**Kick-off: small six-axis industrial arm**

We supply robots to machine builders, who bolt them into tending and parts-handling cells and sell the cell under their own name. They want a small tabletop arm that fits their existing tables and can be repaired at the end user's site. We plan 1,000 a year.

**Work**
- Payload 3 kg at the tool face. Nominal reach 700 mm, base axis to wrist centre.
- Speeds, base axis to tool face: 180, 180, 225, 400, 330 and 480°/s.
- Repeatability ±0.05 mm.
- The base axis sweeps at least 280°.
- Two shifts a day.

**Fit**
- Stands upright on four M10 bolts, 160 × 215 mm apart. The base stays within 220 × 280 mm, connectors apart.
- At most 50 kg, so that two people with a small hoist can install it.
- Tool face to ISO 9409-1-31.5-4-M5.
- Our cabinet exists: 200 V servo supply and 24 V. Its two cables end in rectangular industrial connectors, sizes 10 B (power) and 6 B (signals).
- The tool needs 24 V signals, and switched air at 7 bar for two double-acting actuators. No line may hang outside the arm, where it would snag.

**Surroundings and safety**
- Indoors, 5 to 40 °C, dust and some chips, no washing down.
- When power is cut, the arm must hold its posture with full payload.

**Service**
- After a repair, a fitter must restore every axis's zero with hand tools and simple gauges.

**Cost**
- At most 9,000 dollars an arm, parts and assembly, with tooling written off over the first year. The cabinet is separate.

Processes and suppliers are open. Please come back with a layout, the sizing of each axis, and a plain list of what is met, missed or still to be tested.

## Design

### What 700 mm and 3 kg ask of each joint

I place the shoulder 150 mm ahead of the base axis. The upper arm is 250 mm. The wrist centre lies 290 mm ahead of the elbow axis and 75 above it. Reach is 150 + 250 + √(290² + 75²) = 699.5 mm.

The worst static case is the arm stretched level. Payload alone asks 3 × 9.81 × 0.63 = 18.5 N m of the shoulder. With the links I estimate 78 N m there and 29 at the elbow, to be tested.

Repeatability picks the gearing. At 550 mm from the shoulder, ±0.05 mm is 19 arc seconds.

### Choices that fix the layout

| Question | Chosen | Rejected, and why |
|---|---|---|
| Reducers | Strain wave | Planetary: 3 arc minutes of play is 0.48 mm at 550 mm |
| Base and forearm roll | Motor beside the axis, belt to a hollow shaft | Motor in line: it blocks the way for the lines |
| Upper arm | A load-carrying link on one side, a cable link on the other | Two load-carrying links: any mismatch in length strains both |
| Tool-roll motor | In the forearm, 135 mm behind the wrist centre | In the wrist: the motor is 70 mm long, the room behind the centre 45 |
| Large housings | Sand castings | Milled: the base alone starts as a 33 kg block. Die-cast: eleven dies at an assumed 50,000 dollars add 550 dollars an arm |

The cost aim decides the last row. It is also why J1 and J4 share one motor, bridge and belt stage, and J5 and J6 one gear unit. The mitre gears are stock items.

### Six drives against their loads

| Axis | Motor, total ratio | Motor speed, rpm | Gravity asks, N m | Rated / peak, N m |
|---|---|---|---|---|
| J1 | 200 W, 120 | 3,600 | 0 | 57 / 157 |
| J2 | 400 W, 120 | 3,600 | 78 | 87 / 217 |
| J3 | 200 W, 100 | 3,750 | 29 | 48 / 107 |
| J4 | 200 W, 60 | 4,000 | under 4 | 21 / 44 |
| J5 | 50 W, 70 | 3,850 | under 4 | 7 / 23 |
| J6 | 100 W, 50 | 4,055 | 0, load centred | 5.8 / 17 |

The motors allow 5,000 rpm. J6's figure includes 55 rpm from J5, because its belt crosses that axis. J1 only accelerates: about 7 kg m² brought to 180°/s in 0.2 s asks 7 × 15.7 = 110 N m.

J1's 100 × 140 mm crossed roller bearing sees 78 + 25 kg × 9.81 × 0.15 = 115 N m of tilt from the arm at rest, and 217 + 37 = 254 at J2's peak torque. J2's eight M8 screws on Ø42 each carry 217 / (8 × 0.021) = 1.3 kN by friction. A preload of 11 kN gives about 1.6, and presses the casting under the heads with 11,000 / 69 = 160 MPa, close to its yield of 165. Hardened washers 15 mm wide must therefore go under the heads before release, for 11,000 / 113 = 97 MPa; they aren't in the model yet.

The drive link stands about 120 mm beside the load. The 18.5 kg beyond it therefore twist it with 22 N m, and its crossed 4.5 mm ribs stiffen it against that. The cable link's lower bearing locates it. The upper one floats ±0.5 mm, so the two links never strain each other.

### Stopping a runaway base

A soft steel dog under the turret meets a block at ±161.6°. Its neck is 17 × 6 mm at the root, 28 mm from the contact. It bends fully at 235 × 6 × 17² / 4 / 28 = 3.6 kN square to the neck, or 335 N m at 92 mm radius; the block's face meets it 18° aslant and so takes 3.8 kN. That is twice the drive's peak, so only a crash bends it. It slides out from outside. J2 and J3 stop on urethane-sleeved pins, J5 on a pin in a groove. J4 and J6 rely on the controller.

### Turning the tool through a bending wrist

J6's belt drives a hollow shaft on the J5 axis, and two 20-tooth mitre gears turn the corner. They run in a sealed grease chamber. The tool's cable and hose pass through it in a steel tube with a 10.5 mm bore and an aluminium duct, and so reach two valves and four ports in the wrist.

### Materials and what each process asks

| Pieces | Material | Process and its demands |
|---|---|---|
| Eleven housings, links and covers | A356, T6 | Sand casting: 1.2° draft on most walls, 2 mm stock on most machined faces |
| Hub, bearing ring, wrist gear housings, tool flange, wrist cable tube | C45 | Turning: seats that must run true share a chucking |
| J1 seal track, mitre shaft | C45, hardened | Turning, then grinding |
| Pulleys, J1 drive plate, J2 and J3 motor plates, J1 and J4 cable tubes, duct | 6061 | Turning, then milling or drilling on all but the tubes |
| Bridge, tray, cable link's spine | 6061 plate | Laser cutting; seats, slots and threads follow |
| Panels, caps, hatches | DC01 or 5052 sheet | Laser cutting: flat shapes need no tool |
| J1 dog | S235 | Laser cutting, left soft |
| Stop block | C45 | Milling from flat bar |
| Cable clamps, tube bush | Acetal | Milling, turning |
| Gaskets | NBR | Die cutting |

Bought are motors, reducers, mitre gears, bearings, belts, seals, connectors, valves, the encoders' backup battery and fasteners.

### Lines that twist inside the arm

The harness rises through a 21.5 mm bore in J1, crosses the cable link and runs through a 15.5 mm bore in J4. Clamps on both sides of J1, J2 and J3, and a clip beyond J4, leave lengths free to twist, at most about 360° a metre. The guards into the cable link bend at a 20 mm radius, which is tight. I drew the harness as a wearing part, because a wider bend needs a thicker link. This stays open: the link must grow if the makers of the cables and hose don't allow 20 mm, or if a twisting test shows too short a life.

### Building and mending it

The J1 gear goes into the base as one unit, then ring, turret and J2 drive. The wrist, forearm and elbow are built on the bench and bolted to the drive link. The harness is laid in from the tool toward the base. Its base end carries no plugs until last, so it passes every bore.

J1 to J5 have pairs of notches that take a 4 mm key at zero. J6 uses a gauge from the tool flange's pin hole into a 3 mm hole in its gear housing. The turret lid, base hatch and link shell open from outside.

### The brief, line by line

| Target | Verdict |
|---|---|
| 3 kg | To be tested; J2 is tightest, at an estimated 78 of 87 N m |
| 700 mm | Met as a nominal figure: 699.5 |
| Speeds | Gearing meets all six; to be tested loaded, since the motors are rated at 3,000 rpm |
| ±0.05 mm | To be tested |
| 280° sweep | Met: 320° |
| Two shifts | To be tested; harness life is the doubt, and the reducers' life must be worked out from the duty cycle |
| Bolts and base size | Met: 160 × 215; about 193 × 246 over the grease nipples and panel screws |
| 50 kg | To be weighed; specified at 43, the sum of the link estimates |
| Tool face | Main sizes match: 31.5 mm circle, four M5, Ø40 h8 pilot; hole depths and the recess's fit to be checked against the standard |
| Cabinet | Voltages and connector sizes match: 200 V motors, 24 V brakes, 10 B and 6 B sockets; their 42 and 24 poles are still to be matched to the cabinet's cables |
| Tool signals and air | Provided: 24 V socket, two valves, four ports; air flow to be tested |
| No outside lines | Met from base to wrist. Missed at the tool: its hoses and cable must pass J6 outside, from the wrist's ports and socket. J6 needs a hollow gear and a rotary feed-through to the flange, unless the buyer allows short lines there, which is still to be asked |
| 5 to 40 °C, dust and chips | To be tested; base, turret and elbow have gaskets, but the floor plate, link shell, forearm covers and wrist hatch don't, and must be given them |
| Posture held without power | Missed at the wrist. J2 and J3 have brakes; a loaded wrist sinks slowly. I left brakes off the other axes to save cost and weight. J4, J5 and, for tools that hang off centre, J6 must have brakes before release, since a sinking tool can trap a hand. Their room, J2's 78 N m and the 24 V brake supply must be worked out again with them |
| Zeroing | Provided on all six axes; to be tried by a fitter |
| 9,000 dollars | Not costed; parts, assembly and first-year tooling must be priced before release. Sand castings, the shared belt stage, the repeated wrist gear and stock mitre gears serve it |

One limit remains for users: with the upper arm near upright or J4 turned, the controller ends J3's travel early. I leave this to the controller, since a fixed stop can't follow two other axes; the angles must be set before the first run. The model below still lacks the brakes on J4, J5 and J6: J3's braked motor, 28 mm longer, would stand 5 mm out of the elbow's back if it drove J4.

design.py (build123d, millimetres) builds the pieces and their assembly, and ends with product, the parts list, where each made piece names the folder of its shop programs. Its other words: bodies: what moves as one, the first standing still; joins: how the copies of a body hold; joints: a tree, each at 0 in the pose drawn; loops: pins that close a linkage; couples: gears, screws, belts and cables; cables: drawn only; order: each copy with the way it comes from, and how far; show: about six seconds of the product at work; stands: false if it is held, hung or bolted down; mounted: what a wall, door or bench holds; yearly: how many are made in a year; spec: the ratings, loads, sizes and flows of such a product; drives: what moves each axis; tools: tool points with their payload; tolerances: datums, sizes and fits that matter, by piece. Part 1 of 5:

FILE: design.py
"""Base and turret measure from the floor, the upper arm from J2, the elbow from J3, forearm and wrist from the wrist centre.
Forearm and wrist name their left and right as seen from the tool."""

import math
from functools import cache
from typing import NamedTuple

from build123d import *


# ---- Axes
J2_AHEAD, J2_HIGH, ARM_LENGTH, J4_OFFSET, FOREARM_LENGTH, FLANGE_REACH = 150, 350, 250, 75, 290, 80
POSE = {"J1": 160, "J2": -5, "J3": 67, "J4": -90, "J5": -55, "J6": 0}
# With the upper arm near upright or J4 turned, the controller ends J3's travel sooner
TRAVEL = {"J1": (-160, 160), "J2": (-33, 152), "J3": (-211, 79), "J4": (-190, 190), "J5": (-120, 120), "J6": (-360, 360)}

# ---- Shop sizes
DRAFT, STOCK, WALL, LEAD_IN = 1.2, 2, 6, 0.5
SLIP, TIGHT, SEAL_TIGHT = 0.04, 0.02, 0.2  # on diameter: a pilot that slides in, a bearing's seat, a seal's rubber rim
SMALL_TIGHT = 0.012  # for bearings under 30, which have less play to lose
CLAMP_GAP = 0.2  # left open beside a ring or hub that screws must clamp
WIDE_SLIP = 0.1  # for seats over 100, which are milled instead of bored and centre no gear
PITCH = {3: 0.5, 4: 0.7, 5: 0.8, 6: 1, 8: 1.25, 10: 1.5}
CLEAR = {3: 3.4, 4: 4.5, 5: 5.5, 6: 6.6, 8: 9, 10: 11}
SINK = {3: 6.8, 4: 9.1, 5: 11.3}  # ISO 10642 heads
GASKET, GASKET_SET, SHEET, DOWEL = 1, 0.8, 2, (4, 10)
DOWEL_SLOT = (5, DOWEL[0] + SLIP)  # long and wide
CORD, GROOVE_WIDE, GROOVE_DEEP = 1.5, 2, 1.15  # metric O-rings and their grooves
MARK_WIDE, MARK_DEEP = 4, 2  # mastering notches: with an axis at zero, a 4 mm key lies in the notches of both its links
# Each earth wire has a screw of its own: its lug lies on a machined face that is masked from paint, under a plain washer and a spring lock washer
EARTH_FACE, EARTH_BOSS, EARTH_LIFT, SPINE_SKIM = 14, 12, 1, 0.3
LUG, LUG_BEND, LUG_BARREL, WASHER, LOCK_WASHER = (4.3, 8, 0.8), 5, (4, 4, 10), (4.3, 9, 0.8), (4.1, 7.6, 0.8)

# ---- Base
FOOT_HALF, FOOT_BACK, FOOT_FRONT, FOOT_THICK, FOOT_EDGE, FOOT_BLEND, FOOT_CORNER = 95, -145, 100, 14, 15, 6, 9
RELIEF_FLOOR, RELIEF_FRONT, RELIEF_TOP, FOOT_SIDE_HOLE = 67.5, -112, 75, 54  # the reliefs leave a spanner room at the rear bolts
COLUMN_R, BASE_TOP, BASE_WALL, BACK_HALF, BACK_WALL = 92, 262, 7, 67, 13
KNEE_HIGH, TOP_BACK = 156, -97
PANEL_SEAT, PANEL_THICK, PANEL_HALF, PANEL_LOW, PANEL_HIGH, PANEL_SCREW = -139, 4, 60, 20, 140, 6
HATCH_LOW, HATCH_HIGH = 6, 108  # along the slope
POWER_SOCKET, SIGNAL_SOCKET = (-28, 89, 93, 7), (28, 83, 80, 4)  # x, z, length, rows of six pins: Han 10 B and 6 B bulkhead housings
SOCKET_WIDE, SOCKET_HOLES, SOCKET_PROUD, SOCKET_BACK = 43, 32, 29, 12
LEVER_PIVOT, LEVER_LONG, LEVER_ANGLES = (13, 12), (48, 40), ((-42, -42), (-46, -28))
AIR_INLET, LIFT_HOLE_HIGH, KNEE_HOLE_HIGH = (-36, 30), 160, 149
LIFT_BOSS_IN = 74  # from J1 to the inner face of each lifting boss
EYE_FACE, EYE_DEEP = 21, 16  # for M8 eyebolts DIN 580 or JIS B 1168
FLOOR_HALF, FLOOR_BACK, FLOOR_FRONT, FLOOR_LAP, FLOOR_SEAT = 68, -128, 68, 12, 4.5
FLOOR_CLAMP, EARTH_AT, CLINCH = -70, (0, -123), (5.4, 7.9, 2)

# ---- J1: ring, crossed roller bearing, hub and drive plate
RING_D, RING_TOP, RING_PCD, NIPPLE_ANGLES = 180, 283, 162, (37.5, 172.5)
J1_BEARING, J1_BEARING_LOW, RING_SHOULDER, J1_MARK = (100, 140, 16), 259, 128, 15
HUB_TOP, HUB_PILOT, HUB_PCD, HUB_CUP_SEAT, HUB_FLANGE = 294, 98, 84, 284, 109
J1_PLATE_D, J1_PLATE_PCD, J1_PLATE_SEAT, J1_PLATE_LOW, J1_LEDGE_D = 150, 124, 243, 232, 110
J1_RIM_BORE, J1_RIM_TOP, J1_O_RING = 134, 264, 113
J1_SPLINE_D, J1_SPLINE_PCD, J1_SPLINE_LOW, J1_CUP_BOSS, J1_CUP_PCD = 85, 75, 252, 46, 37  # size 25 component set
BEARING_6806, J1_TUBE = (30, 42, 7), (24, 21.5, 96)
J1_SEAL, J1_SHAFT_SEAL, J1_TUBE_SEAL, WAVE_TOP = (115, 135, 6), (30, 37, 4), (24, 32, 4), 14
STOP_HALF, STOP_INNER, STOP_TOP, STOP_SCREW = 21, 76, 289, (11, -83)
# A mild steel dog under the turret's nose meets the block at 161.6 degrees. It bears the drive's peak torque; in a crash its neck bends at 300 to 400 N m, well before the ring slips,
# and takes up the arm's energy in 6 degrees. It then slides out of its slot from outside and is renewed, with J1 still mastered
STOP_SUNK, DOG_THICK, DOG_KNOB, DOG_NECK, DOG_ROOT, DOG_SCREWS = 5, 6, (92, 8), (6.5, 8.5), (120, 164, 12), (132, 154)

# ---- Belt stage of J1 and J4: z = 0 on the wall that carries it, the motor toward +x; HTD 5M belts
BELT_PITCH, BELT_LINE, BELT_WIDE, BELT_THICK = 5, 0.57, 9, 1.7
TOOTH_DEEP, TOOTH_ROOT_R, TOOTH_TIP_R, TOOTH_FLARE = 2.2, 1.6, 0.45, 6  # the groove of ISO 13050 H5M
STAGE_TEETH, STAGE_BELT, STAGE_PULLEY = (25, 30), 265, 15
SPACER_LONG, SPACER_PCD, BRIDGE_THICK, HOLLOW_SHAFT, PULLEY_FLANGE = 23, 71, 8, 30, 1.5
BRIDGE_EAR_R = 5  # at J4 the bridge's upper ear passes under a cast boss of the elbow housing
J4_PULLEY_LIFT = 1  # J1's hollow pulley seats on a bearing's inner ring; J4's is set clear of the reducer's fixed cover with a feeler gauge


class Motor(NamedTuple):
    frame: float
    pilot: float
    pcd: float
    screw: int
    shaft: float
    collar: float  # from the flange to the shaft's shoulder
    reach: float  # from the flange to the cap that clamps a hub on the shaft
    key: float
    stator: float
    brake: float
    encoder: float

    @property
    def tip(self):
        return self.reach - CLAMP_GAP


class Reducer(NamedTuple):
    d: float
    flange: float
    pcd: float
    screw: int
    bearing: float
    length: float
    output: float
    output_pcd: float
    output_screw: int
    output_holes: int
    cup: float
    bore: float
    o_ring: float
    pilot: float  # the recess in the circular spline that centres the motor's plate


# ---- AC servo motors (flanges 60 and 40 square) and housed strain wave reducers
MOTOR_400 = Motor(60, 50, 70, 4, 14, 10, 25, 5, 72, 28, 26)
MOTOR_200 = MOTOR_400._replace(stator=56, brake=0)
MOTOR_200_BRAKED = MOTOR_200._replace(brake=28)
MOTOR_50 = Motor(40, 30, 46, 3, 8, 9, 21.5, 2, 38, 0, 18)
MOTOR_100 = MOTOR_50._replace(stator=52)
MOTOR_FLANGE, MOTOR_PLATE, MOTOR_PILOT_ROOM, MOTOR_WAY, SHAFT_SEAL, SHAFT_CAP = 6, 12, 3.5, 63, (17, 25, 4), 3
J2_REDUCER = Reducer(107, 16, 96, 5, 86, 46, 66, 42, 8, 8, 62, 20, 82, 67)
J3_REDUCER = Reducer(93, 12, 82, 5, 72, 38, 54, 38, 6, 8, 50, 20, 56, 54)
J4_REDUCER = Reducer(79, 12, 71, 4, 63, 39, 50, 36, 4, 6, 44, 19, 0, 0)
MOTOR_SPIGOT, PLUG = 2, (14, 10, 9, 5)  # a plug's head long, wide and high; its stem
OUTPUT_Y, OUTPUT_PILOT, OUTPUT_O_RING = -108, 2, 24  # J2 and J3 drive the right link
OUTPUT_PIN_SEAT = DOWEL[0] - TIGHT  # an output's dowel is pressed into the bare link, so that the press never loads the reducer's bearing

# ---- Turret
TURRET_R, TURRET_LOW, TURRET_TOP, TURRET_FRONT, TURRET_EDGE = 91, 292, 430, 95, 16
NOSE_R, NOSE_RIGHT, SIDE_OUT, SIDE_THICK = 66, -87, 103, 3
SIDE_BACK, SIDE_LOW, SIDE_HIGH, SIDE_RIM = 2, 306, 427, 14
LID_HALF, LID_BACK, LID_FRONT, LID_SEAT, LID_RIM = 62, -66, 74, 433, 11
TURRET_PADS, TURRET_PAD_TOP = [(-16, 76), (-16, -76), (84, 74), (84, -74)], 431
TURRET_FLOOR, TURRET_THROAT, SEAT_WALL = 304, 60, 14
TRAY_POSTS, POST_LONG, TRAY_THICK, TRAY_FRONT, TURRET_CLAMP = [(40, 36), (40, -36), (-44, 0)], 60, 6, 58, 56
CLIP_POST, CLIP_BORE, CLIP_BAND, CLIP_ARM, TURRET_EARTH_ANGLES = (52, 41), 11.8, (12, 2), 14, (-90, -135)
BOARD_SIZE, BOARD_AT, BOARD_HOLES, BOARD_LIFT = (64, 42, 1.6), (0, 19), (56, 34), 6
BOARD_PLUGS = {"J2": (-16, 12), "J3": (0, 12), "J4": (16, 12), "J5": (-16, 3), "J6": (0, 3), "tool": (18, 3), "trunk": (-8, -6), "battery": (-16, -15)}
CELL_SIZE, CELL_BOX, CELL_BOX_AT = (26, 50), (58, 31, 55), (0, -21)  # the pack's case closes over the rims of its cells

# ---- Upper arm: drive link on the right, cable link on the left
LINK_LOW_R, LINK_HIGH_R, LINK_THICK, LINK_EDGE = 65, 52, 47, 10
CABLE_LINK_IN, DRIVE_LINK_IN = 108, -89  # both links stand 108 out, and the forearm folds between them; the drive link's bosses reach further in
RIB, RIB_PITCH, RIB_SLANT = 4.5, 60, 42
CAPS, CAP_LAP, HEAD_SEAT = {"J2": 106, "J3": 80}, 9, -122
# The J2 buffer squarely meets a dog on top of the nose at -35.5 degrees, and its twin under the nose at 154.5; the J3 buffer meets its dogs at -213 and 80.6
J2_STOP, J3_STOP, J2_BUFFER, J3_BUFFER, BUFFER_STUD, STOP_BOSS = (49, 61), (0, 183), (18, 14), (24, 26), (10, 13), 22
J2_TOP_DOG, J2_TOP_DOG_SEAT, J2_TOP_DOG_BOSS, J3_BUFFER_SEAT = (139, -79), 422, 18, -107
J2_DOG, J3_DOG_ANGLES = (114, -77), (6.5, 41)
SHELL_WALL, SPINE_THICK, SPINE_PLAY, SPINE_FLOAT, SPINE_EARTHS, RETAINER_SPAN = 4, 8, 0.3, 0.5, [(-28, 156), (28, 130)], 51
SHELL_SCREWS, SHELL_SCREW_Y = (80, 170), 112.5  # two in the rear edge, and one in each end
SLEEVE_BORE, SLEEVE_FLANGE, SLEEVE_PCD, SLEEVE_PILOT = 25, (54, 4), 44, 32
GUARD, GUARD_BEND, GUARD_HIGH = (23, 21), 20, 135.5
CLAMP_SIZE, CLAMP_SPAN, CLAMP_SEAT, CLAMP_AT = (46, 12), 35, 26.5, (62, 188, 100)
BUSH, BUNDLE = (24, 17), 17.4  # the bush as it is free; closed in its clamp, its bore would be 15.3, so it grips the bundle

# ---- Elbow
ELBOW_FRONT, ELBOW_BACK, ELBOW_TOP, ELBOW_LOW = 75, -106, 130, -62
ELBOW_LEFT, ELBOW_RIGHT, ELBOW_PARTING, ELBOW_EDGE = 102, -78, 0, 8
SEAM_START, SEAM_ANGLE = 95, 37
BEVEL_START, BEVEL_ANGLE = 87, 24  # the front face ends there in a bevel, which runs over the seam and blends into the cover
CHANNELS, CHANNEL_HIGH, CHANNEL_D, SEAM_LAP = (84, 160), 122, 10, 5
CORNER_SCREWS, UNDER_SCREWS = [(10, 114), (10, 41)], [(84, -47), (160, -47)]
ELBOW_TOP_HOLES, EYE_HOLE, ZERO_HOLE = [(63, 72), (10, 20), (10, -20), (-88, -62), (-70, -62)], (35, 0), (64, 80)
J4_SEAT, J4_WALL, J4_THROAT, J4_TUBE, J4_CLOCK = 40, 30, 60, (18, 15.5, 90), 11.25  # the reducer's screws are turned clear of the eyebolt's thread
J4_TUBE_SEAL = (18, 24, 4)  # in the reducer's hollow shaft; it keeps the grease off the belt
SEAM_PINS, ELBOW_EARTHS, ELBOW_CLAMP, ELBOW_CLAMP_SEAT, J4_MARK = [(122, 123), (122, -55)], [(-41, 0), (41, 0)], (-70, 37), -63, -40

# ---- Forearm
FORE_BACK, FORE_HALF, FORE_NOSE, SLOT_BACK, SLOT_HALF = -213, 42, 3, -105, 51
FORE_RIGHT, RIGHT_COVER_OUT, CHEEK_OUT, LEFT_COVER_OUT, LEFT_COVER_BACK = 88, 106, -72, -94, -209
COVER_WALL, NOTCH_D, NOTCH_OUT, NOTCH_LAP = 3.5, 10, 37, 4
LEFT_NOTCHES, RIGHT_NOTCHES = (-109, -26), (-194, -109, -26)
SLOT_STEP, SLOT_RIB = (-84, 1.2), (-96, 8, 37)  # in the fork's right corner: x and height of the step; x, diameter and top of the rib
FORE_BACK_WALL, FORE_SIDE_WALL, CHEEK_FLOOR, KEY_WAY_D, BRACKET_THICK = 13, 10, 5, 47, 3
WRIST_TEETH, J5_TEETH, J5_BELT, J6_BELT = 20, 28, 475, 370
J5_MOTOR_SEAT, WRIST_PLATE, WRIST_PLATE_EAR, J5_SEAT, BELT_WAY = 75, 4, 28, 66, (30, 24)
CHEEK_BEARING, CHEEK_BOSS, END_FLOAT, CABLE_HOLE = (35, 47, 7), 9.5, 0.4, (-180, 0, 26)
BRACKET_LIFT, BRACKET_HALF, BRACKET_TAIL, TIE_AT = 6, 19, (-98, 0), -152
J5_STOP_R, J5_STOP_PIN, J5_STOP_PROUD, J5_STOP_ANGLE, FORE_EARTH = 37, (6, 16), 5, 125, (-135, 0)
FORE_CLIP, FORE_CLIP_BORE = (-148, -13), 10  # it keeps J4's twist off the wrist motors' plugs and the earth lug

# ---- Wrist
WRIST_HALF, WRIST_FRONT, WRIST_HIGH, WRIST_STEP, WRIST_BACK, COLLAR = 50, 47, 36, 27, -45, (71, 5)
HUMP_HALF, HUMP_FRONT, HUMP_SLOPE, HUMP_EDGE = 49, 67, 20, 9
TOOL_HOLES = [(41, 29), (41, -29), (-41, 29), (-41, -29), (-41, 20), (-41, -20)]
STEP_HOLES, AIR_PORTS = [(41, 53), (-41, 53)], [(12, 46), (12, 59), (31, 46), (31, 59)]
TOOL_PLATE, TOOL_PLATE_AT, TOOL_PLATE_SCREW, TOOL_SOCKET_D = (42, 24), (-16, 53), (15, 6), 14
TAG, TAG_AT = (22, 68, 0.5), 53  # the rating plate and its place down the slope
HATCH, HATCH_AT, HATCH_SCREWS, WRIST_WINDOW, VALVE_BLOCK, VALVE_AT = (76, 46), (0, 53), (36, 56), (58, 34), (42, 24, 32), 5
BARB_SUNK, BARB_THREAD, BARB_LONG, AIR_BORE = 4, 4, 10, 2
MITRE_MODULE, MITRE_TEETH, MITRE_FACE, MITRE_BACKLASH = 2, 20, 8, 0.15
CARTRIDGE_FLANGE, CARTRIDGE_PILOT, CARTRIDGE_PCD, CARTRIDGE_IN = (64, 5), 46, 55, -37
MITRE_BEARING, MITRE_SHAFT, MITRE_HUB, MITRE_NOSE = (17, 26, 5), (17, 13), 28, 20
MITRE_FRONT, MITRE_SEAL, WRIST_TUBE_SEAL = 16.5, (17, 24, 5), (12, 17, 3)
CHAMBER_HALF, PARTITION_TOP, GREASE_WAY = 30, 35, (3, 29.5)  # the mitre gears have a sealed chamber of their own; 50 cm3 of grease fill a quarter of it, so it stays under 0.2 bar when warm
DUCT, DUCT_OFFSET, DUCT_FLANGE, DUCT_PCD, DUCT_FLOOR, DUCT_O_RING = (24, 14), 2.5, (40, 3), 31.5, -8, 21.5
WRIST_TUBE, TUBE_HEAD, TUBE_COLLAR, TUBE_BELL = (12, 10.5, 78), 16, (18, 11, 1.5), 2.5  # the collar's diameter, its distance from the wrist centre and its thickness
TUBE_BUSH, BUSH_FLANGE, BUSH_BELL, BUSH_PLAY = 20, (23, 2.5), 4, 0.2

# ---- Wrist gear, the same on J5 and J6: z = 0 on the face that it is bolted to
GEAR_D, GEAR_FLANGE, GEAR_NOSE, GEAR_PCD, GEAR_PILOT = 66, 15, 26.5, 59, 52
GEAR_OUT = FLANGE_REACH - WRIST_FRONT
GEAR_BACK, INPUT_RIM, INPUT_STUB, SPLINE_LOW, SPLINE_HIGH, SPLINE_PCD, GEAR_SHAFT_END = -24, -16.5, 26, -9, -3, 44, -30.5
WRIST_CUP, SPLINE_D, SPLINE_LIP = 35.4, 50, 1.5  # size 14; a lip on the housing and one on the input flange centre on the circular spline
CUP_BOSS, CUP_PCD, CUP_WASHER, BEARING_CLAMP = (11, 23, 2.4), 17, (28, 3, 0.5), (29, 2.5)  # the size 14 set's own boss: bore, diameter and thickness, with six holes for M4
CUP_DOWEL, CUP_DOWEL_PCD = (3, 14), 18.5  # two pins between the boss's screws
GEAR_BEARING, GEAR_BEARING_LOW, GEAR_SEAL = (25, 41, 8), 11.5, (40, 47, 4)
RING_NUT, NUT_PITCH, NUT_SLOT, NUT_ROOM = (37, 44, 2.5), 0.5, (4, 0.8), 0.4  # M44 x 0.5, DIN 13-3
INPUT_BEARING, INPUT_SHIM, PULLEY_SHIM, WRIST_FLANGE = (8, 19, 6), (8, 10, 3), (8, 14, 0.5), 2  # 698: under 74 N of belt pull the outer one lasts 50,000 h at full speed
INPUT_SEAL = (INPUT_SHIM[1], 16, 2)  # it runs on the shim, which has the 698's shoulder diameter, and is pressed in midway between the bearings, clear of their inner rings
TOOL_FLANGE, TOOL_PCD, TOOL_RECESS, RECESS_DEEP, TOOL_PIN = 40, 31.5, 20, 6, 5  # ISO 9409-1-31.5-4-M5; its pilot stands 6.5 proud of the nose
TOOL_PILOT, TOOL_PILOT_BAND = TOOL_FLANGE - SLIP / 2, [-0.019, 0]  # within the standard's 40 h8


# ======== Sketches and features

PLANES = {"x": (Plane.YZ, 1), "y": (Plane.XZ, -1), "z": (Plane.XY, 1)}  # sketches lie in (y, z), (x, z) and (x, y)
HERE, CENTRE = Location(), [(0, 0)]


def level(axis, at):
    plane, sign = PLANES[axis]
    return plane.offset(sign * at)


def facing(axis, at, side=1, spot=(0, 0), turn=0):
    """A place on that level, with z toward that side of the axis."""
    return level(axis, at).location * Pos(*spot) * Rot(0 if side * PLANES[axis][1] > 0 else 180, 0, 0) * Rot(0, 0, turn)


def polar(r, angle, centre=(0, 0)):
    return centre[0] + r * math.cos(math.radians(angle)), centre[1] + r * math.sin(math.radians(angle))


def circle_of(count, pcd, start=0, centre=(0, 0)):
    return [polar(pcd / 2, start + 360 * k / count, centre) for k in range(count)]


def corners(wide, high, centre=(0, 0)):
    return [(centre[0] + i * wide / 2, centre[1] + j * high / 2) for i, j in ((1, 1), (-1, 1), (-1, -1), (1, -1))]


def both_sides(places, out):
    return [(u, side * out) for u in places for side in (1, -1)]


def discs(d, spots=CENTRE):
    with BuildSketch() as sketch:
        with Locations(*spots):
            Circle(d / 2)
    return sketch.sketch


def outline(*points):
    """A polygon; a third number rounds that corner."""
    with BuildSketch() as sketch:
        Polygon(*[p[:2] for p in points], align=None)
        for u, v, r in (p for p in points if len(p) > 2 and p[2]):
            fillet(sketch.vertices().sort_by_distance((u, v, 0))[0], r)
    face = sketch.sketch.face()
    return Sketch([face if face.normal_at().Z > 0 else -face])


def slab(u0, u1, v0, v1, r=0):
    return outline((u0, v0, r), (u1, v0, r), (u1, v1, r), (u0, v1, r))


def centred(wide, high, r=0, centre=(0, 0)):
    return slab(centre[0] - wide / 2, centre[0] + wide / 2, centre[1] - high / 2, centre[1] + high / 2, r)


def hull(*circles):
    """The band round circles (u, v, r), which are given anticlockwise."""
    pairs = list(zip(circles, circles[1:] + circles[:1]))
    outward = [math.degrees(math.atan2(b[1] - a[1], b[0] - a[0]) - math.acos((a[2] - b[2]) / math.dist(a[:2], b[:2]))) for a, b in pairs]
    with BuildSketch() as sketch:
        with BuildLine():
            for (a, b), before, angle in zip(pairs, outward[-1:] + outward, outward):
                CenterArc(a[:2], a[2], before, (angle - before) % 360)
                Line(polar(a[2], angle, a), polar(b[2], angle, b))
        make_face()
    return sketch.sketch


def slots(long, wide, spots):
    with BuildSketch() as sketch:
        with Locations(*spots):
            SlotOverall(long, wide)
    return sketch.sketch


def arc_slot(r, half, wide):
    """Round the origin, so many degrees to each side of +u."""
    with BuildSketch() as sketch:
        with BuildLine(mode=Mode.PRIVATE) as path:
            CenterArc((0, 0), r, -half, 2 * half)
        SlotArc(path.edge(), wide)
    return sketch.sketch


def prism(sketch, axis, start, end, draft=0, edge=0):
    """The sketch drawn out from start to end; it narrows by the draft, and its far edge is rounded."""
    with BuildPart() as part:
        extrude(sketch, abs(end - start), dir=(0, 0, 1), taper=draft)
        if edge:
            fillet(part.edges().group_by(Axis.Z)[-1], edge)
    solid = part.part if (end - start) * PLANES[axis][1] > 0 else part.part.mirror(Plane.XY)
    return level(axis, start) * solid


def pad(sketch, axis, start, end, draft=0, edge=0, frame=HERE, mode=Mode.ADD):
    add(frame * prism(sketch, axis, start, end, draft, edge), mode=mode)


def pocket(sketch, axis, start, end, draft=0, edge=0, frame=HERE):
    pad(sketch, axis, start, end, draft, edge, frame, Mode.SUBTRACT)


def parted(sketch, axis, parting, low, high, draft=DRAFT, edges=(0, 0), mode=Mode.ADD):
    """A pad that is drawn both ways from the mould's parting."""
    add(prism(sketch, axis, parting, low, draft, edges[0]) + prism(sketch, axis, parting, high, draft, edges[1]), mode=mode)


def face_off(axis, at, side, frame=HERE):
    """Takes away all that lies on that side of a level."""
    pocket(centred(1200, 1200), axis, at, at + side * 400, frame=frame)


def broken(section):
    """A turned section (r, z) with its chamfers drawn out; a third number is that corner's chamfer."""
    points = []
    for before, p, after in zip(section[-1:] + section, section, section[1:] + section[:1]):
        for q in (before, after) if len(p) > 2 else ():
            share = p[2] / math.dist(p[:2], q[:2])
            points.append((p[0] + (q[0] - p[0]) * share, p[1] + (q[1] - p[1]) * share))
        points += [p] if len(p) == 2 else []
    return points


def turned(section):
    with BuildPart() as part:
        revolve(Plane.XZ * outline(*broken(section)), Axis.Z)
    return part.part


def tube(bore, d, low, high, edge=0):
    return [(r / 2, z, edge) if edge and r else (r / 2, z) for r, z in ((bore, low), (d, low), (d, high), (bore, high))]


class Holes(NamedTuple):
    """Like holes along an axis, from mouth to floor. Kinds: drilled, flat, tapped, reamed, seat (bored, with a lead-in), groove."""
    axis: str
    mouth: float
    floor: float
    spots: list
    d: float
    kind: str = "drilled"
    through: bool = False
    sink: float = 0
    over: float = 0  # metal that stands above the mouth
    frame: Location = HERE

    @property
    def depth(self):
        return abs(self.mouth - self.floor)

    @property
    def way(self):
        return ((self.frame * Pos(*(math.copysign(a == self.axis, self.mouth - self.floor) for a in "xyz"))).position - self.frame.position)

    def places(self, lift=0):
        """One place a hole, with z out of it."""
        plane = level(self.axis, self.mouth)
        return [Plane((self.frame * Pos(plane.from_local_coords(spot))).position + self.way * lift, z_dir=self.way).location for spot in self.spots]

    @property
    def drilled(self):
        """The drill's diameter and the depth of its full diameter."""
        d, more = {"tapped": (self.d - PITCH.get(self.d, 0), 1.6 * PITCH.get(self.d, 0)), "reamed": (self.d - 0.2, 1)}.get(self.kind, (self.d, 0))
        return d, self.depth + (0 if self.through else more)

    @property
    def section(self):
        r, (core, deep) = self.d / 2, self.drilled
        if self.kind == "groove":
            return tube(self.d - GROOVE_WIDE, self.d + GROOVE_WIDE, -self.depth, 0)
        rim = self.sink / 2 if self.sink else r + LEAD_IN * (self.kind == "seat")
        mouth = [(rim, self.over + 0.01), (rim, 0), (r, r - rim)] if rim > r else [(r, self.over + 0.01)]
        step = [(core / 2, -self.depth), (core / 2, -deep)] if deep > self.depth else []
        point = 0 if self.through or self.kind in ("flat", "seat") else core / 2 * math.tan(math.radians(20))
        return [(0, self.over + 0.01), *mouth, (r, -self.depth), *step, (0, -deep - point)]


class Recess(NamedTuple):
    """A milled pocket or window."""
    axis: str
    mouth: float
    floor: float
    sketch: Sketch
    through: bool = False
    frame: Location = HERE


def mark(axis, face, into, near, far, angle, centre=(0, 0)):
    """A mastering notch in a face, along a ray from the centre."""
    return Recess(axis, face, face + into * MARK_DEEP, Pos(*centre) * Rot(0, 0, angle) * slots(far - near, MARK_WIDE, [((near + far) / 2, 0)]))


def dowel_slot(pins):
    """The first of two dowels stands in a reamed hole. The second stands in this slot, which points at the first and takes up the error in their distance."""
    (u0, v0), (u, v) = pins
    return Pos(u, v) * Rot(0, 0, math.degrees(math.atan2(v - v0, u - u0))) * slots(*DOWEL_SLOT, CENTRE)


def earth_face(axis, wall, side, spots):
    """The top of a boss that stands on that side of a wall."""
    return Holes(axis, wall + side * (EARTH_LIFT + STOCK), wall + side * EARTH_LIFT, spots, EARTH_FACE, "flat")


def earth_bosses(face):
    """They are left standing in a casting's room."""
    pocket(discs(EARTH_BOSS, face.spots), face.axis, face.mouth, face.mouth + 2 * (face.floor - face.mouth))


def machine(cuts):
    for cut in cuts.values():
        if isinstance(cut, Recess):
            pocket(cut.sketch, cut.axis, cut.mouth, cut.floor, frame=cut.frame)
        else:
            tool = turned(cut.section)
            add([place * tool for place in cut.places()], mode=Mode.SUBTRACT)


def pitch_r(teeth):
    return teeth * BELT_PITCH / math.tau


def pulley_r(teeth):
    return pitch_r(teeth) - BELT_LINE


def centres(belt, small, large):
    """The distance of two pulleys in a belt of that length."""
    half = (belt - (small + large) * BELT_PITCH / 2) / 4
    return half + math.sqrt(half ** 2 - (pitch_r(large) - pitch_r(small)) ** 2 / 2)


STAGE_CENTRES = centres(STAGE_BELT, *STAGE_TEETH)
J5_MOTOR_X, J6_MOTOR_X = -centres(J5_BELT, WRIST_TEETH, J5_TEETH), -centres(J6_BELT, WRIST_TEETH, WRIST_TEETH)
SPACER_ANGLES = (67.5, 157.5, -157.5, -67.5)
J2_AT, J3_AT, J4_AT = (J2_AHEAD, J2_HIGH), (0, ARM_LENGTH), (0, J4_OFFSET)


def reducer_seat(reducer):
    """The y of the wall under a reducer's motor plate."""
    return OUTPUT_Y + reducer.length + MOTOR_PLATE


def reducer_cuts(name, reducer, mouth, at):
    seat = reducer_seat(reducer)
    return {
        f"{name} reducer seat": Holes("y", mouth, seat, [at], reducer.d + (WIDE_SLIP if reducer.d > 100 else SLIP), "seat"),
        f"{name} motor way": Recess("y", seat, seat + SEAT_WALL + 1, centred(MOTOR_WAY, MOTOR_WAY, 6, at), True),
        f"{name} reducer threads": Holes("y", seat, seat + SEAT_WALL + 1, circle_of(8, reducer.pcd, 22.5, at), reducer.screw, "tapped", True),
    }


# ======== Castings: a blank with its stock, less the room that the core leaves, less what is machined
# They are ordered from the foundry in T6, which their routes state; it gives 165 MPa at yield, and they are machined after it

# ---- Base
KNEE_Y = FOOT_BACK + (KNEE_HIGH + STOCK) * math.tan(math.radians(DRAFT))
SLOPE = Pos(0, KNEE_Y, KNEE_HIGH) * Rot(math.degrees(math.atan2(BASE_TOP - KNEE_HIGH, TOP_BACK - KNEE_Y)), 0, 0)
HATCH_SEAT = -SHEET - GASKET_SET
FOOT_BOLTS = [(x, y) for x in (FOOT_HALF - FOOT_EDGE, FOOT_EDGE - FOOT_HALF) for y in (FOOT_BACK + FOOT_EDGE, FOOT_FRONT - FOOT_EDGE)]
PANEL_SPOTS = corners(2 * (PANEL_HALF - PANEL_SCREW), PANEL_HIGH - PANEL_LOW - 2 * PANEL_SCREW, (0, (PANEL_HIGH + PANEL_LOW) / 2))
HATCH_SPOTS = corners(2 * (PANEL_HALF - PANEL_SCREW), HATCH_HIGH - HATCH_LOW - 2 * PANEL_SCREW, (0, (HATCH_HIGH + HATCH_LOW) / 2))
FLOOR_SPOTS = [(side * (FLOOR_HALF - FLOOR_LAP / 2), y) for side in (1, -1) for y in (-85, -30, 25)]
RING_SPOTS, PULLER_SPOTS = circle_of(8, RING_PCD, 22.5), circle_of(4, RING_PCD, 45)[2:]
KNEE_SPOTS = [(side * (PANEL_HALF - PANEL_SCREW), KNEE_HOLE_HIGH) for side in (1, -1)]
FOOT_PLAN = outline((-FOOT_HALF, FOOT_BACK, 6), (FOOT_HALF, FOOT_BACK, 6), (FOOT_HALF, FOOT_FRONT - FOOT_CORNER, 2), (FOOT_HALF - FOOT_CORNER, FOOT_FRONT, 2),
                    (FOOT_CORNER - FOOT_HALF, FOOT_FRONT, 2), (-FOOT_HALF, FOOT_FRONT - FOOT_CORNER, 2))


def panel_outline(low, high, more=0):
    return slab(-PANEL_HALF - more, PANEL_HALF + more, low - more, high + more, PANEL_SCREW + 1 + more)


def panel_window(low, high):
    """A window whose corners stay for the screws."""
    inner, outer, rim, land = PANEL_HALF - 12, PANEL_HALF - 8, 5, 13
    return outline(*[(side * u, v, r) for side, run in ((1, 1), (-1, -1)) for u, v, r in
                     [(inner, low + rim, 5), (outer, low + land + 4, 12), (outer, high - land - 4, 12), (inner, high - rim, 5)][::run]])


def floor_outline(more=0):
    return slab(-FLOOR_HALF - more, FLOOR_HALF + more, FLOOR_BACK - more, FLOOR_FRONT + more, 40 + more)


def column_plan(wall=0, back=0, r=4):
    return hull((0, 0, COLUMN_R - wall), (r + wall - BACK_HALF, FOOT_BACK + back + r, r), (BACK_HALF - wall - r, FOOT_BACK + back + r, r))


BASE_CUTS = {
    "floor plate seat": Recess("z", 0, FLOOR_SEAT, floor_outline(0.5)),
    "floor plate threads": Holes("z", FLOOR_SEAT, FOOT_THICK + 1, FLOOR_SPOTS, 4, "tapped", True),
    "inner earth thread": Holes("z", FLOOR_SEAT, FOOT_THICK + 1, [EARTH_AT], 4, "tapped", True),
    "inner earth face": earth_face("z", FOOT_THICK, 1, [EARTH_AT]),
    "foot bolts": Holes("z", 0, FOOT_THICK + 2, FOOT_BOLTS, CLEAR[10], through=True),
    "foot bolt faces": Holes("z", FOOT_THICK, FOOT_THICK - 1, FOOT_BOLTS, 22, "flat", over=6),
    "drive plate seat": Holes("z", BASE_TOP, J1_PLATE_SEAT, CENTRE, J1_PLATE_D, "seat"),
    "drive plate threads": Holes("z", J1_PLATE_SEAT, J1_PLATE_SEAT - 7.5, circle_of(6, J1_PLATE_PCD), 5, "tapped"),  # blind, since grease stands over them
    "ring threads": Holes("z", BASE_TOP, BASE_TOP - 12, RING_SPOTS, 5, "tapped"),
    "panel seat": Recess("y", FOOT_BACK, PANEL_SEAT, panel_outline(PANEL_LOW, PANEL_HIGH, 1)),
    "panel window": Recess("y", PANEL_SEAT, FOOT_BACK + BACK_WALL + 4, panel_window(PANEL_LOW, PANEL_HIGH), True),
    "panel threads": Holes("y", PANEL_SEAT, FOOT_BACK + BACK_WALL + 4, PANEL_SPOTS, 4, "tapped", True),
    "earth thread": Holes("y", KNEE_Y, KNEE_Y + 8, KNEE_SPOTS[:1], 4, "tapped", over=1),
    "knee screw face": Holes("y", KNEE_Y, KNEE_Y + 0.5, KNEE_SPOTS[1:], 9, "flat", over=1),
    "knee thread": Holes("y", KNEE_Y + 0.5, KNEE_Y + BACK_WALL + 2, KNEE_SPOTS[1:], 4, "tapped", True),
    "foot threads": Holes("y", FOOT_BACK, FOOT_BACK + 10, [(45, FOOT_THICK / 2), (-45, FOOT_THICK / 2)], 6, "tapped"),
    "hatch seat": Recess("z", 0, HATCH_SEAT, panel_outline(HATCH_LOW, HATCH_HIGH, 1), frame=SLOPE),
    "hatch window": Recess("z", HATCH_SEAT, -BACK_WALL - 1, panel_window(HATCH_LOW, HATCH_HIGH - 16), True, SLOPE),
    "hatch threads": Holes("z", HATCH_SEAT, HATCH_SEAT - 9, HATCH_SPOTS, 4, "tapped", frame=SLOPE),
    **{f"{what} {name}": cut for name, side in (("right", 1), ("left", -1)) for what, cut in {
        "lifting face": Holes("x", side * 89, side * 86, [(0, LIFT_HOLE_HIGH)], EYE_FACE, "flat", over=1),
        "lifting thread": Holes("x", side * 86, side * 73, [(0, LIFT_HOLE_HIGH)], 8, "tapped", True),
        "foot thread": Holes("x", side * FOOT_HALF, side * (FOOT_HALF - 10), [(FOOT_SIDE_HOLE, FOOT_THICK / 2)], 6, "tapped"),
        "relief": Recess("x", side * FOOT_HALF, side * RELIEF_FLOOR, slab(FOOT_BACK - 8, RELIEF_FRONT, FOOT_THICK - 1, RELIEF_TOP, 6.5)),
    }.items()},
}


@cache
def base_blank():
    with BuildPart() as part:
        pad(column_plan(), "z", -STOCK, BASE_TOP + STOCK, DRAFT)
        pad(centred(400, 400), "z", -STOCK, FOOT_THICK)
        fillet(part.faces().filter_by(Plane.XY).sort_by(Axis.Z)[1].inner_wires()[0].edges(), FOOT_BLEND)
        pad(FOOT_PLAN, "z", -STOCK, BASE_TOP + STOCK, DRAFT, mode=Mode.INTERSECT)
        face_off("z", 0, 1, SLOPE)
    return part.part


@cache
def base_room():
    with BuildPart() as part:
        pad(column_plan(BASE_WALL, BACK_WALL, 8), "z", FOOT_THICK, BASE_TOP - 8, DRAFT)
        face_off("z", -BACK_WALL, 1, SLOPE)
        pocket(discs(2 * COLUMN_R - 10), "z", J1_PLATE_LOW, BASE_TOP)
        for side in (1, -1):
            pocket(discs(24, [(0, LIFT_HOLE_HIGH)]), "x", side * COLUMN_R, side * LIFT_BOSS_IN, 10)
            pocket(slab(FOOT_BACK, RELIEF_FRONT + 8, 0, RELIEF_TOP + 8, 6), "x", side * 75, side * (RELIEF_FLOOR - WALL), 10)
        earth_bosses(BASE_CUTS["inner earth face"])
        pad(floor_outline(-FLOOR_LAP), "z", -STOCK, FOOT_THICK)
        pad(discs(J1_LEDGE_D), "z", J1_PLATE_LOW, J1_PLATE_SEAT + STOCK)
        pad(discs(J1_PLATE_D - 2 * STOCK), "z", J1_PLATE_SEAT + STOCK, BASE_TOP + STOCK)
    return part.part


def make_base():
    with BuildPart() as part:
        add(base_blank())
        add(base_room(), mode=Mode.SUBTRACT)
        face_off("z", 0, -1)
        face_off("z", BASE_TOP, 1)
        machine(BASE_CUTS)
    return part.part


# ---- Turret
SIDE_FACE = SIDE_OUT - SIDE_THICK - GASKET_SET
J1_BEARING_TOP, NECK_LOW, NECK_D = J1_BEARING_LOW + J1_BEARING[2], RING_TOP + 0.5, 2 * STOP_INNER - 4
SIDE_SPOTS = [(SIDE_BACK + 8, 319), (SIDE_BACK + 8, 400), (60, SIDE_HIGH - 7), (75, 302), *(polar(NOSE_R - 7, a, J2_AT) for a in (90, 30, -30, -90))]
SIDE_PINS = [polar(NOSE_R - 7, a, J2_AT) for a in (60, -60)]
LID_SPOTS = [(LID_FRONT - 8, LID_HALF - 8), (LID_FRONT - 8, 8 - LID_HALF), (-6, LID_HALF - 5.5), (-6, 5.5 - LID_HALF), (LID_BACK + 5.5, 0), (LID_FRONT - 5.5, 0)]
HUB_SPOTS, HUB_PIN = circle_of(8, HUB_PCD, 22.5), [(0, HUB_PCD / 2)]
HUB_ROOF = HUB_TOP + CLAMP_GAP  # the neck stands on the seal ring and that on the bearing's inner ring; the hub's screws clamp both at 7 N m
TURRET_EARTHS, CLAMP_POSTS = [polar(HUB_PCD / 2, angle) for angle in TURRET_EARTH_ANGLES], both_sides((TURRET_CLAMP,), CLAMP_SPAN / 2)
DOG_LOW, DOG_SPOTS, DOG_PAD = RING_TOP + 1, [(x, 0) for x in DOG_SCREWS], DOG_ROOT[2] + 8
DOG_SEAT = DOG_LOW + DOG_THICK


def turret_plan(wall=0):
    r, half = TURRET_EDGE + 4 - wall, -NOSE_RIGHT - TURRET_EDGE - 6
    return hull((0, 0, TURRET_R - wall), (TURRET_FRONT - TURRET_EDGE - 4, -half, r), (TURRET_FRONT - TURRET_EDGE - 4, half, r))


def side_outline(less=0, back=SIDE_BACK):
    """The turret seen from its left: the nose, and the beam that carries it."""
    r = max(6 - less, 5 if less else 6)
    low = SIDE_LOW - (back - SIDE_BACK) * 0.15
    return hull((*J2_AT, NOSE_R - less), (TURRET_FRONT - 20, SIDE_HIGH - 40, 40 - less), (back + less + r + 2, SIDE_HIGH - less - r, r),
                (back + less + r, J2_HIGH, r), (back + less + r + 1.5, low + less + r, r))


def lid_outline(less=0):
    r = 6 if less else 8
    return hull((LID_BACK + LID_HALF, 0, LID_HALF - less), (LID_FRONT - less - r, less + r - LID_HALF, r), (LID_FRONT - less - r, LID_HALF - less - r, r))

TURRET_CUTS = {
    "hub pilot": Holes("z", NECK_LOW, HUB_ROOF, CENTRE, HUB_PILOT, "seat"),
    "hub screws": Holes("z", HUB_ROOF, TURRET_FLOOR + 1, HUB_SPOTS, CLEAR[6], through=True),
    "hub pin": Holes("z", HUB_ROOF, HUB_ROOF + 6.5, HUB_PIN, 6, "reamed"),
    "room for the tap": Holes("z", NECK_LOW, HUB_ROOF, TRAY_POSTS[:2] + CLAMP_POSTS, 5, "flat"),
    "floor threads": Holes("z", HUB_ROOF, TURRET_FLOOR + 1, TRAY_POSTS + CLAMP_POSTS + TURRET_EARTHS, 4, "tapped", True),
    "room for the J1 dog to bend": Recess("z", NECK_LOW, DOG_SEAT + 1, slab(NECK_D / 2 + 4, DOG_ROOT[0], -DOG_ROOT[2] - 5, DOG_ROOT[2] + 5, 6.5)),
    "J1 dog slot": Recess("z", NECK_LOW, DOG_SEAT, slab(DOG_ROOT[0] - 10, DOG_ROOT[1] + 22, -DOG_ROOT[2] - WIDE_SLIP, DOG_ROOT[2] + WIDE_SLIP, 6.5)),  # its walls take the blow
    "J1 dog threads": Holes("z", DOG_SEAT, TURRET_FLOOR + 1, DOG_SPOTS, 5, "tapped", True),
    "J2 dog thread": Holes("z", NECK_LOW, NECK_LOW + BUFFER_STUD[1] + 2.5, [J2_DOG], BUFFER_STUD[0], "tapped"),
    "top dog face": Holes("z", J2_TOP_DOG_SEAT + STOCK, J2_TOP_DOG_SEAT, [J2_TOP_DOG], J2_TOP_DOG_BOSS + 2, "flat"),
    "top dog thread": Holes("z", J2_TOP_DOG_SEAT, J2_TOP_DOG_SEAT - 14, [J2_TOP_DOG], 8, "tapped"),
    "J1 mark": mark("z", NECK_LOW, 1, NECK_D / 2 - 12, NECK_D / 2 + 4, J1_MARK),
    "J2 mark": mark("y", NOSE_RIGHT, 1, NOSE_R - 9, NOSE_R + 4, 0, J2_AT),
    "screw faces": Holes("z", TURRET_FLOOR, TURRET_FLOOR - 1, HUB_SPOTS + TRAY_POSTS + CLAMP_POSTS, 12, "flat", over=1),
    "earth faces": earth_face("z", TURRET_FLOOR, 1, TURRET_EARTHS),
    "lid threads": Holes("z", LID_SEAT, LID_SEAT - 13, LID_SPOTS, 3, "tapped", True),
    "pad threads": Holes("z", TURRET_PAD_TOP, TURRET_PAD_TOP - 10, TURRET_PADS, 6, "tapped"),
    "side threads": Holes("y", SIDE_FACE, SIDE_FACE - 8, SIDE_SPOTS, 4, "tapped"),
    "side pins": Holes("y", SIDE_FACE, SIDE_FACE - 6.5, SIDE_PINS, DOWEL[0], "reamed"),
    **reducer_cuts("J2", J2_REDUCER, NOSE_RIGHT, J2_AT),
}


@cache
def turret_blank():
    with BuildPart() as ends:  # the stock on both ends of the nose, with its draft
        parted(slab(-20, 240, NOSE_RIGHT - 2 * STOCK, SIDE_FACE + 2 * STOCK), "z", J2_HIGH, NECK_LOW, LID_SEAT)
    with BuildPart() as beam:
        pad(side_outline(back=62), "y", NOSE_RIGHT - 6, 80)
        pad(side_outline(), "y", 80, SIDE_FACE + 6)
        add(ends.part, mode=Mode.INTERSECT)
    with BuildPart() as part:
        parted(turret_plan(), "z", J2_HIGH, TURRET_LOW, TURRET_TOP, edges=(TURRET_EDGE - 2, TURRET_EDGE))
        add(beam.part)
        pad(discs(NECK_D), "z", TURRET_LOW + 2, NECK_LOW - STOCK, 3)
        pad(discs(STOP_BOSS, [J2_DOG]), "z", TURRET_LOW + 2, NECK_LOW - STOCK, 3)
        pad(discs(J2_TOP_DOG_BOSS, [J2_TOP_DOG]), "z", J2_HIGH + NOSE_R - 2, J2_TOP_DOG_SEAT + STOCK, 10)
        pad(slab(DOG_ROOT[0] - STOCK, DOG_ROOT[1] + 4, -DOG_PAD, DOG_PAD, 5), "z", TURRET_LOW + 2, NECK_LOW - STOCK, 3)
        pad(lid_outline(), "z", TURRET_TOP - 2, LID_SEAT + STOCK, 3)
        for spot in TURRET_PADS:
            pad(centred(20, 20, 4, spot), "z", TURRET_TOP - 26, TURRET_PAD_TOP, 3)
    return part.part


@cache
def turret_room():
    seat = reducer_seat(J2_REDUCER)
    with BuildPart() as part:
        parted(turret_plan(WALL), "z", J2_HIGH, TURRET_FLOOR, TURRET_TOP - WALL - 1, edges=(8, TURRET_EDGE - WALL))
        parted(side_outline(WALL, 50), "y", 0, seat + SEAT_WALL, SIDE_FACE - 11, 0, (3, 4))
        pad((side_outline(WALL + 1, 52) & slab(0, J2_AHEAD - 20, 0, LID_SEAT)) - discs(J2_REDUCER.d + 2 * WALL + 4, [J2_AT]), "y", seat + SEAT_WALL + 4, NOSE_RIGHT + WALL + 2)
        for spot in TURRET_PADS:
            pocket(discs(16, [spot]), "z", TURRET_TOP, TURRET_TOP - 17, 5)
        pocket(slab(TURRET_THROAT, DOG_ROOT[1] + 20, -DOG_PAD, DOG_PAD, 8), "z", NECK_LOW, TURRET_FLOOR, 2)
        pocket(discs(STOP_BOSS, [J2_DOG]), "z", NECK_LOW, TURRET_FLOOR + 4, 3)
        earth_bosses(TURRET_CUTS["earth faces"])
        pad(side_outline(SIDE_RIM), "y", 60, SIDE_FACE + 2 * STOCK)
        pad(lid_outline(LID_RIM), "z", TURRET_TOP - 10, LID_SEAT + STOCK)
        pad(discs(TURRET_THROAT), "z", HUB_TOP - STOCK, TURRET_FLOOR + 1)
        pad(discs(HUB_PILOT - 2 * STOCK), "z", NECK_LOW - STOCK, HUB_TOP - STOCK)
        pad(centred(MOTOR_WAY - 2 * STOCK, MOTOR_WAY - 2 * STOCK, 6, J2_AT), "y", seat - STOCK, seat + SEAT_WALL + 1)
        pad(discs(J2_REDUCER.d - 2 * STOCK, [J2_AT]), "y", NOSE_RIGHT - 2 * STOCK, seat - STOCK)
    return part.part


def make_turret():
    with BuildPart() as part:
        add(turret_blank())
        add(turret_room(), mode=Mode.SUBTRACT)
        face_off("z", NECK_LOW, -1)
        face_off("z", LID_SEAT, 1)
        face_off("y", SIDE_FACE, 1)
        pocket(slab(40, 240, NECK_LOW, LID_SEAT), "y", NOSE_RIGHT, NOSE_RIGHT - 10)
        machine(TURRET_CUTS)
    return part.part


# ---- Upper arm
CABLE_LINK_OUT = CABLE_LINK_IN + LINK_THICK
DRIVE_LINK_RIM, DRIVE_LINK_OUT = -CABLE_LINK_IN, -CABLE_LINK_OUT
SPINE_OUT = CABLE_LINK_IN + SPINE_THICK
LINK_ENDS = {"J2": (J2_REDUCER, (0, 0)), "J3": (J3_REDUCER, J3_AT)}


def link_outline(less=0):
    return hull((0, 0, LINK_LOW_R - less), (*J3_AT, LINK_HIGH_R - less))


def link_half(z):
    return LINK_LOW_R + (LINK_HIGH_R - LINK_LOW_R) * z / ARM_LENGTH


def output_spots(reducer, at=(0, 0)):
    return circle_of(reducer.output_holes, reducer.output_pcd, 180 / reducer.output_holes, at)


def output_pin(reducer, at=(0, 0)):
    return [(at[0] + reducer.output_pcd / 2 + (3 if reducer.output_screw > 4 else 0), at[1])]


def cap_spots(axis, at=(0, 0)):
    return circle_of(3, CAPS[axis] - CAP_LAP, 90, at)


def head_room(axis):
    return CAPS[axis] - 2 * CAP_LAP


LINK_FLANK = 180 - math.degrees(math.asin((LINK_LOW_R - LINK_HIGH_R) / ARM_LENGTH))
SHELL_RAYS = [(0, -90), *[(z, LINK_FLANK) for z in SHELL_SCREWS], (ARM_LENGTH, 90)]  # each screw lies on a ray from the link's middle line: its z there, and its angle
CAP_SPOTS = [spot for axis, (_, at) in LINK_ENDS.items() for spot in cap_spots(axis, at)]
DRIVE_LINK_CUTS = {
    **{f"{name} {what}": cut for name, (reducer, at) in LINK_ENDS.items() for what, cut in {
        "bearing room": Holes("y", DRIVE_LINK_IN, OUTPUT_Y + OUTPUT_PILOT, [at], reducer.bearing + 3, "seat"),
        "output pilot": Holes("y", OUTPUT_Y + OUTPUT_PILOT, OUTPUT_Y, [at], reducer.output + SLIP, "seat"),
        "O-ring groove": Holes("y", OUTPUT_Y, OUTPUT_Y - GROOVE_DEEP, [at], OUTPUT_O_RING + CORD, "groove"),
        "pin": Holes("y", OUTPUT_Y, OUTPUT_Y - 6, output_pin(reducer, at), OUTPUT_PIN_SEAT, "reamed"),
        "cap seat": Holes("y", DRIVE_LINK_OUT, DRIVE_LINK_OUT + SHEET, [at], CAPS[name] + 1, "seat"),
        "head room": Holes("y", DRIVE_LINK_OUT + SHEET, HEAD_SEAT, [at], head_room(name), "seat"),
        "output screws": Holes("y", HEAD_SEAT, OUTPUT_Y + 1, output_spots(reducer, at), CLEAR[reducer.output_screw], through=True),
        "grease thread": Holes("y", HEAD_SEAT, OUTPUT_Y + 1, [at], 8, "tapped", True),  # also lets a key reach the screw in the motor's shaft
    }.items()},
    "cap threads": Holes("y", DRIVE_LINK_OUT + SHEET, DRIVE_LINK_OUT + SHEET + 8, CAP_SPOTS, 3, "tapped"),
    "J3 buffer face": Holes("y", J3_BUFFER_SEAT + STOCK, J3_BUFFER_SEAT, [J3_STOP], J3_BUFFER[0] + 1, "flat"),
    **{f"{name} buffer thread": Holes("y", seat, seat - BUFFER_STUD[1] - 2.5, [spot], BUFFER_STUD[0], "tapped") for name, seat, spot in (("J2", DRIVE_LINK_IN, J2_STOP), ("J3", J3_BUFFER_SEAT, J3_STOP))},
    "J2 mark": mark("y", DRIVE_LINK_IN, -1, LINK_LOW_R - 8, LINK_LOW_R + 4, 0),
    "J3 mark": mark("y", DRIVE_LINK_IN, -1, LINK_HIGH_R - 8, LINK_HIGH_R + 4, 90, J3_AT),
}
SHELL_CUTS = {
    "spine seat": Recess("y", CABLE_LINK_IN, SPINE_OUT, link_outline(SHELL_WALL - 0.5)),
    **{f"screw {k}": Holes("x", link_half(z) - 0.2, link_half(z) - SHELL_WALL, [(SHELL_SCREW_Y, 0)], CLEAR[3], through=True, sink=SINK[3], over=0.5, frame=Pos(0, 0, z) * Rot(0, -angle, 0))
       for k, (z, angle) in enumerate(SHELL_RAYS, 1)},
}


def link_bosses(more=0):
    """Round J2 and J3, each with a lobe for its buffer; the lobe at J3 ends with the ribs."""
    return [hull((*at, r + 1 + more), (*stop, STOP_BOSS / 2 + more)) for at, r, stop in (((0, 0), LINK_LOW_R, J2_STOP), (J3_AT, LINK_HIGH_R, J3_STOP))]


def lattice_cells():
    """The hollows between the drive link's crossed ribs."""
    with BuildSketch() as cells:
        add(link_outline(WALL + 1) - link_bosses(1))
        with Locations(*[(0, J3_STOP[1] - k * RIB_PITCH) for k in range(3)]):
            for slant in (RIB_SLANT, -RIB_SLANT):
                Rectangle(200, RIB, rotation=slant, mode=Mode.SUBTRACT)
    return [Face(cell.outer_wire().offset_2d(-RIB).offset_2d(RIB)) for cell in cells.faces() if cell.area > 400]


@cache
def drive_link_blank():
    with BuildPart() as part:
        pad(link_outline(), "y", DRIVE_LINK_IN + STOCK, DRIVE_LINK_OUT, DRAFT, LINK_EDGE)
        for axis, (_, at) in LINK_ENDS.items():
            pocket(discs(head_room(axis) - 2 * STOCK, [at]), "y", DRIVE_LINK_OUT, HEAD_SEAT - STOCK, 3)
    return part.part


@cache
def drive_link_room():
    with BuildPart() as part:
        pad(slab(-LINK_LOW_R - 1, LINK_LOW_R + 1, 10, ARM_LENGTH), "y", DRIVE_LINK_RIM, DRIVE_LINK_IN + STOCK)
        for boss in (link_bosses()[0], discs(2 * LINK_HIGH_R + 2, [J3_AT])):
            pocket(boss, "y", DRIVE_LINK_RIM, DRIVE_LINK_IN + STOCK, DRAFT)
        pocket(discs(STOP_BOSS, [J3_STOP]), "y", DRIVE_LINK_RIM, J3_BUFFER_SEAT + STOCK, DRAFT)
        for cell in lattice_cells():
            pad(cell, "y", DRIVE_LINK_RIM, DRIVE_LINK_OUT + WALL, DRAFT)
        for reducer, at in LINK_ENDS.values():
            pad(discs(reducer.bearing - 1, [at]), "y", DRIVE_LINK_IN + STOCK, OUTPUT_Y + OUTPUT_PILOT + STOCK, DRAFT)
    return part.part


def make_drive_link():
    with BuildPart() as part:
        add(drive_link_blank())
        add(drive_link_room(), mode=Mode.SUBTRACT)
        face_off("y", DRIVE_LINK_IN, 1)
        machine(DRIVE_LINK_CUTS)
    return part.part


def link_shell_blank():
    return prism(link_outline(), "y", CABLE_LINK_IN - STOCK, CABLE_LINK_OUT, DRAFT, LINK_EDGE - 2)


def link_shell_room():
    return prism(link_outline(SHELL_WALL + 1.5), "y", CABLE_LINK_IN - STOCK, CABLE_LINK_OUT - SHELL_WALL, DRAFT, LINK_EDGE - 2 - SHELL_WALL)


def make_link_shell():
    with BuildPart() as part:
        add(link_shell_blank())
        add(link_shell_room(), mode=Mode.SUBTRACT)
        face_off("y", CABLE_LINK_IN, -1)
        machine(SHELL_CUTS)
    return part.part


# ---- Elbow: one form, split on a slant; in the seam's frame x runs back along it, y is up and z points into the cover
SEAM = Plane((ELBOW_FRONT, SEAM_START, 0), x_dir=(*polar(-1, SEAM_ANGLE), 0), z_dir=(*polar(1, SEAM_ANGLE + 90), 0)).location
CHANNEL_SPOTS = [(along, CHANNEL_HIGH) for along in CHANNELS]
SEAM_SPOTS = CHANNEL_SPOTS + CORNER_SCREWS + UNDER_SCREWS
J4_SPOTS, J4_SPACERS = circle_of(8, J4_REDUCER.pcd, J4_CLOCK, J4_AT), [polar(SPACER_PCD / 2, a, J4_AT) for a in SPACER_ANGLES]
J3_DOGS = [polar(ARM_LENGTH - J3_STOP[1], angle) for angle in J3_DOG_ANGLES]
J3_WALL, ELBOW_CLAMP_SPOTS = reducer_seat(J3_REDUCER) + SEAT_WALL, circle_of(2, CLAMP_SPAN, 0, ELBOW_CLAMP)


def elbow_outline(wall=0, front=ELBOW_FRONT + 14):
    return outline((front - wall, ELBOW_TOP - wall, 12), (ELBOW_BACK + wall, ELBOW_TOP - wall, 12), (ELBOW_BACK + wall, ELBOW_LOW + wall, 20 - wall),
                   (48 - wall / 2, ELBOW_LOW + wall, 30 - wall), (front - wall, ELBOW_LOW + front - 48 + wall / 2, 20))


def elbow_plan():
    bevel = lambda y: (ELBOW_FRONT + (BEVEL_START - y) * math.tan(math.radians(BEVEL_ANGLE)), y)
    return outline((ELBOW_BACK - 1, ELBOW_RIGHT - 1), bevel(ELBOW_RIGHT - 1), (*bevel(ELBOW_LEFT), ELBOW_EDGE), (ELBOW_BACK - 1, ELBOW_LEFT))


ELBOW_CUTS = {
    **reducer_cuts("J3", J3_REDUCER, NOSE_RIGHT, (0, 0)),
    "dog faces": Holes("y", ELBOW_RIGHT - 1, ELBOW_RIGHT + 0.5, J3_DOGS, 14, "flat"),
    "dog threads": Holes("y", ELBOW_RIGHT + 0.5, ELBOW_RIGHT + 15, J3_DOGS, 8, "tapped"),
    "earth threads": Holes("y", reducer_seat(J3_REDUCER), J3_WALL + 1, ELBOW_EARTHS, 4, "tapped", True),
    "earth faces": earth_face("y", J3_WALL, 1, ELBOW_EARTHS),
    "clamp faces": Holes("y", ELBOW_CLAMP_SEAT + STOCK, ELBOW_CLAMP_SEAT, ELBOW_CLAMP_SPOTS, 16, "flat"),
    "clamp threads": Holes("y", ELBOW_CLAMP_SEAT, ELBOW_CLAMP_SEAT - 10, ELBOW_CLAMP_SPOTS, 4, "tapped"),
    "J3 mark": mark("y", NOSE_RIGHT, 1, LINK_HIGH_R - 3.5, LINK_HIGH_R + 6, 90),
    "J4 mark": mark("x", ELBOW_FRONT, -1, FORE_HALF - 8, FORE_HALF + 24, -90, (J4_MARK, J4_OFFSET)),
    "J4 reducer seat": Holes("x", ELBOW_FRONT, J4_SEAT, [J4_AT], J4_REDUCER.d + SLIP, "seat"),
    "J4 throat": Holes("x", J4_SEAT, J4_WALL - STOCK - 1, [J4_AT], J4_THROAT, "seat", True),
    "J4 reducer threads": Holes("x", J4_SEAT, J4_WALL - STOCK, J4_SPOTS + J4_SPACERS, 4, "tapped", True),
    "zeroing hole": Holes("x", ELBOW_FRONT, ELBOW_FRONT - 4, [ZERO_HOLE], 8),
    "spacer face": Holes("x", J4_WALL - 1, J4_WALL, [J4_AT], SPACER_PCD + 10, "flat", over=4),
    "top threads": Holes("z", ELBOW_TOP, ELBOW_TOP - 10, ELBOW_TOP_HOLES, 5, "tapped"),
    "eye face": Holes("z", ELBOW_TOP, ELBOW_TOP - 2, [EYE_HOLE], EYE_FACE, "flat"),
    "eye thread": Holes("z", ELBOW_TOP - 2, ELBOW_TOP - 2 - EYE_DEEP, [EYE_HOLE], 8, "tapped"),
    "seam threads": Holes("z", 0, -8, SEAM_SPOTS, 4, "tapped", frame=SEAM),
    "seam pins": Holes("z", 0, -5, SEAM_PINS, DOWEL[0], "reamed", frame=SEAM),
}
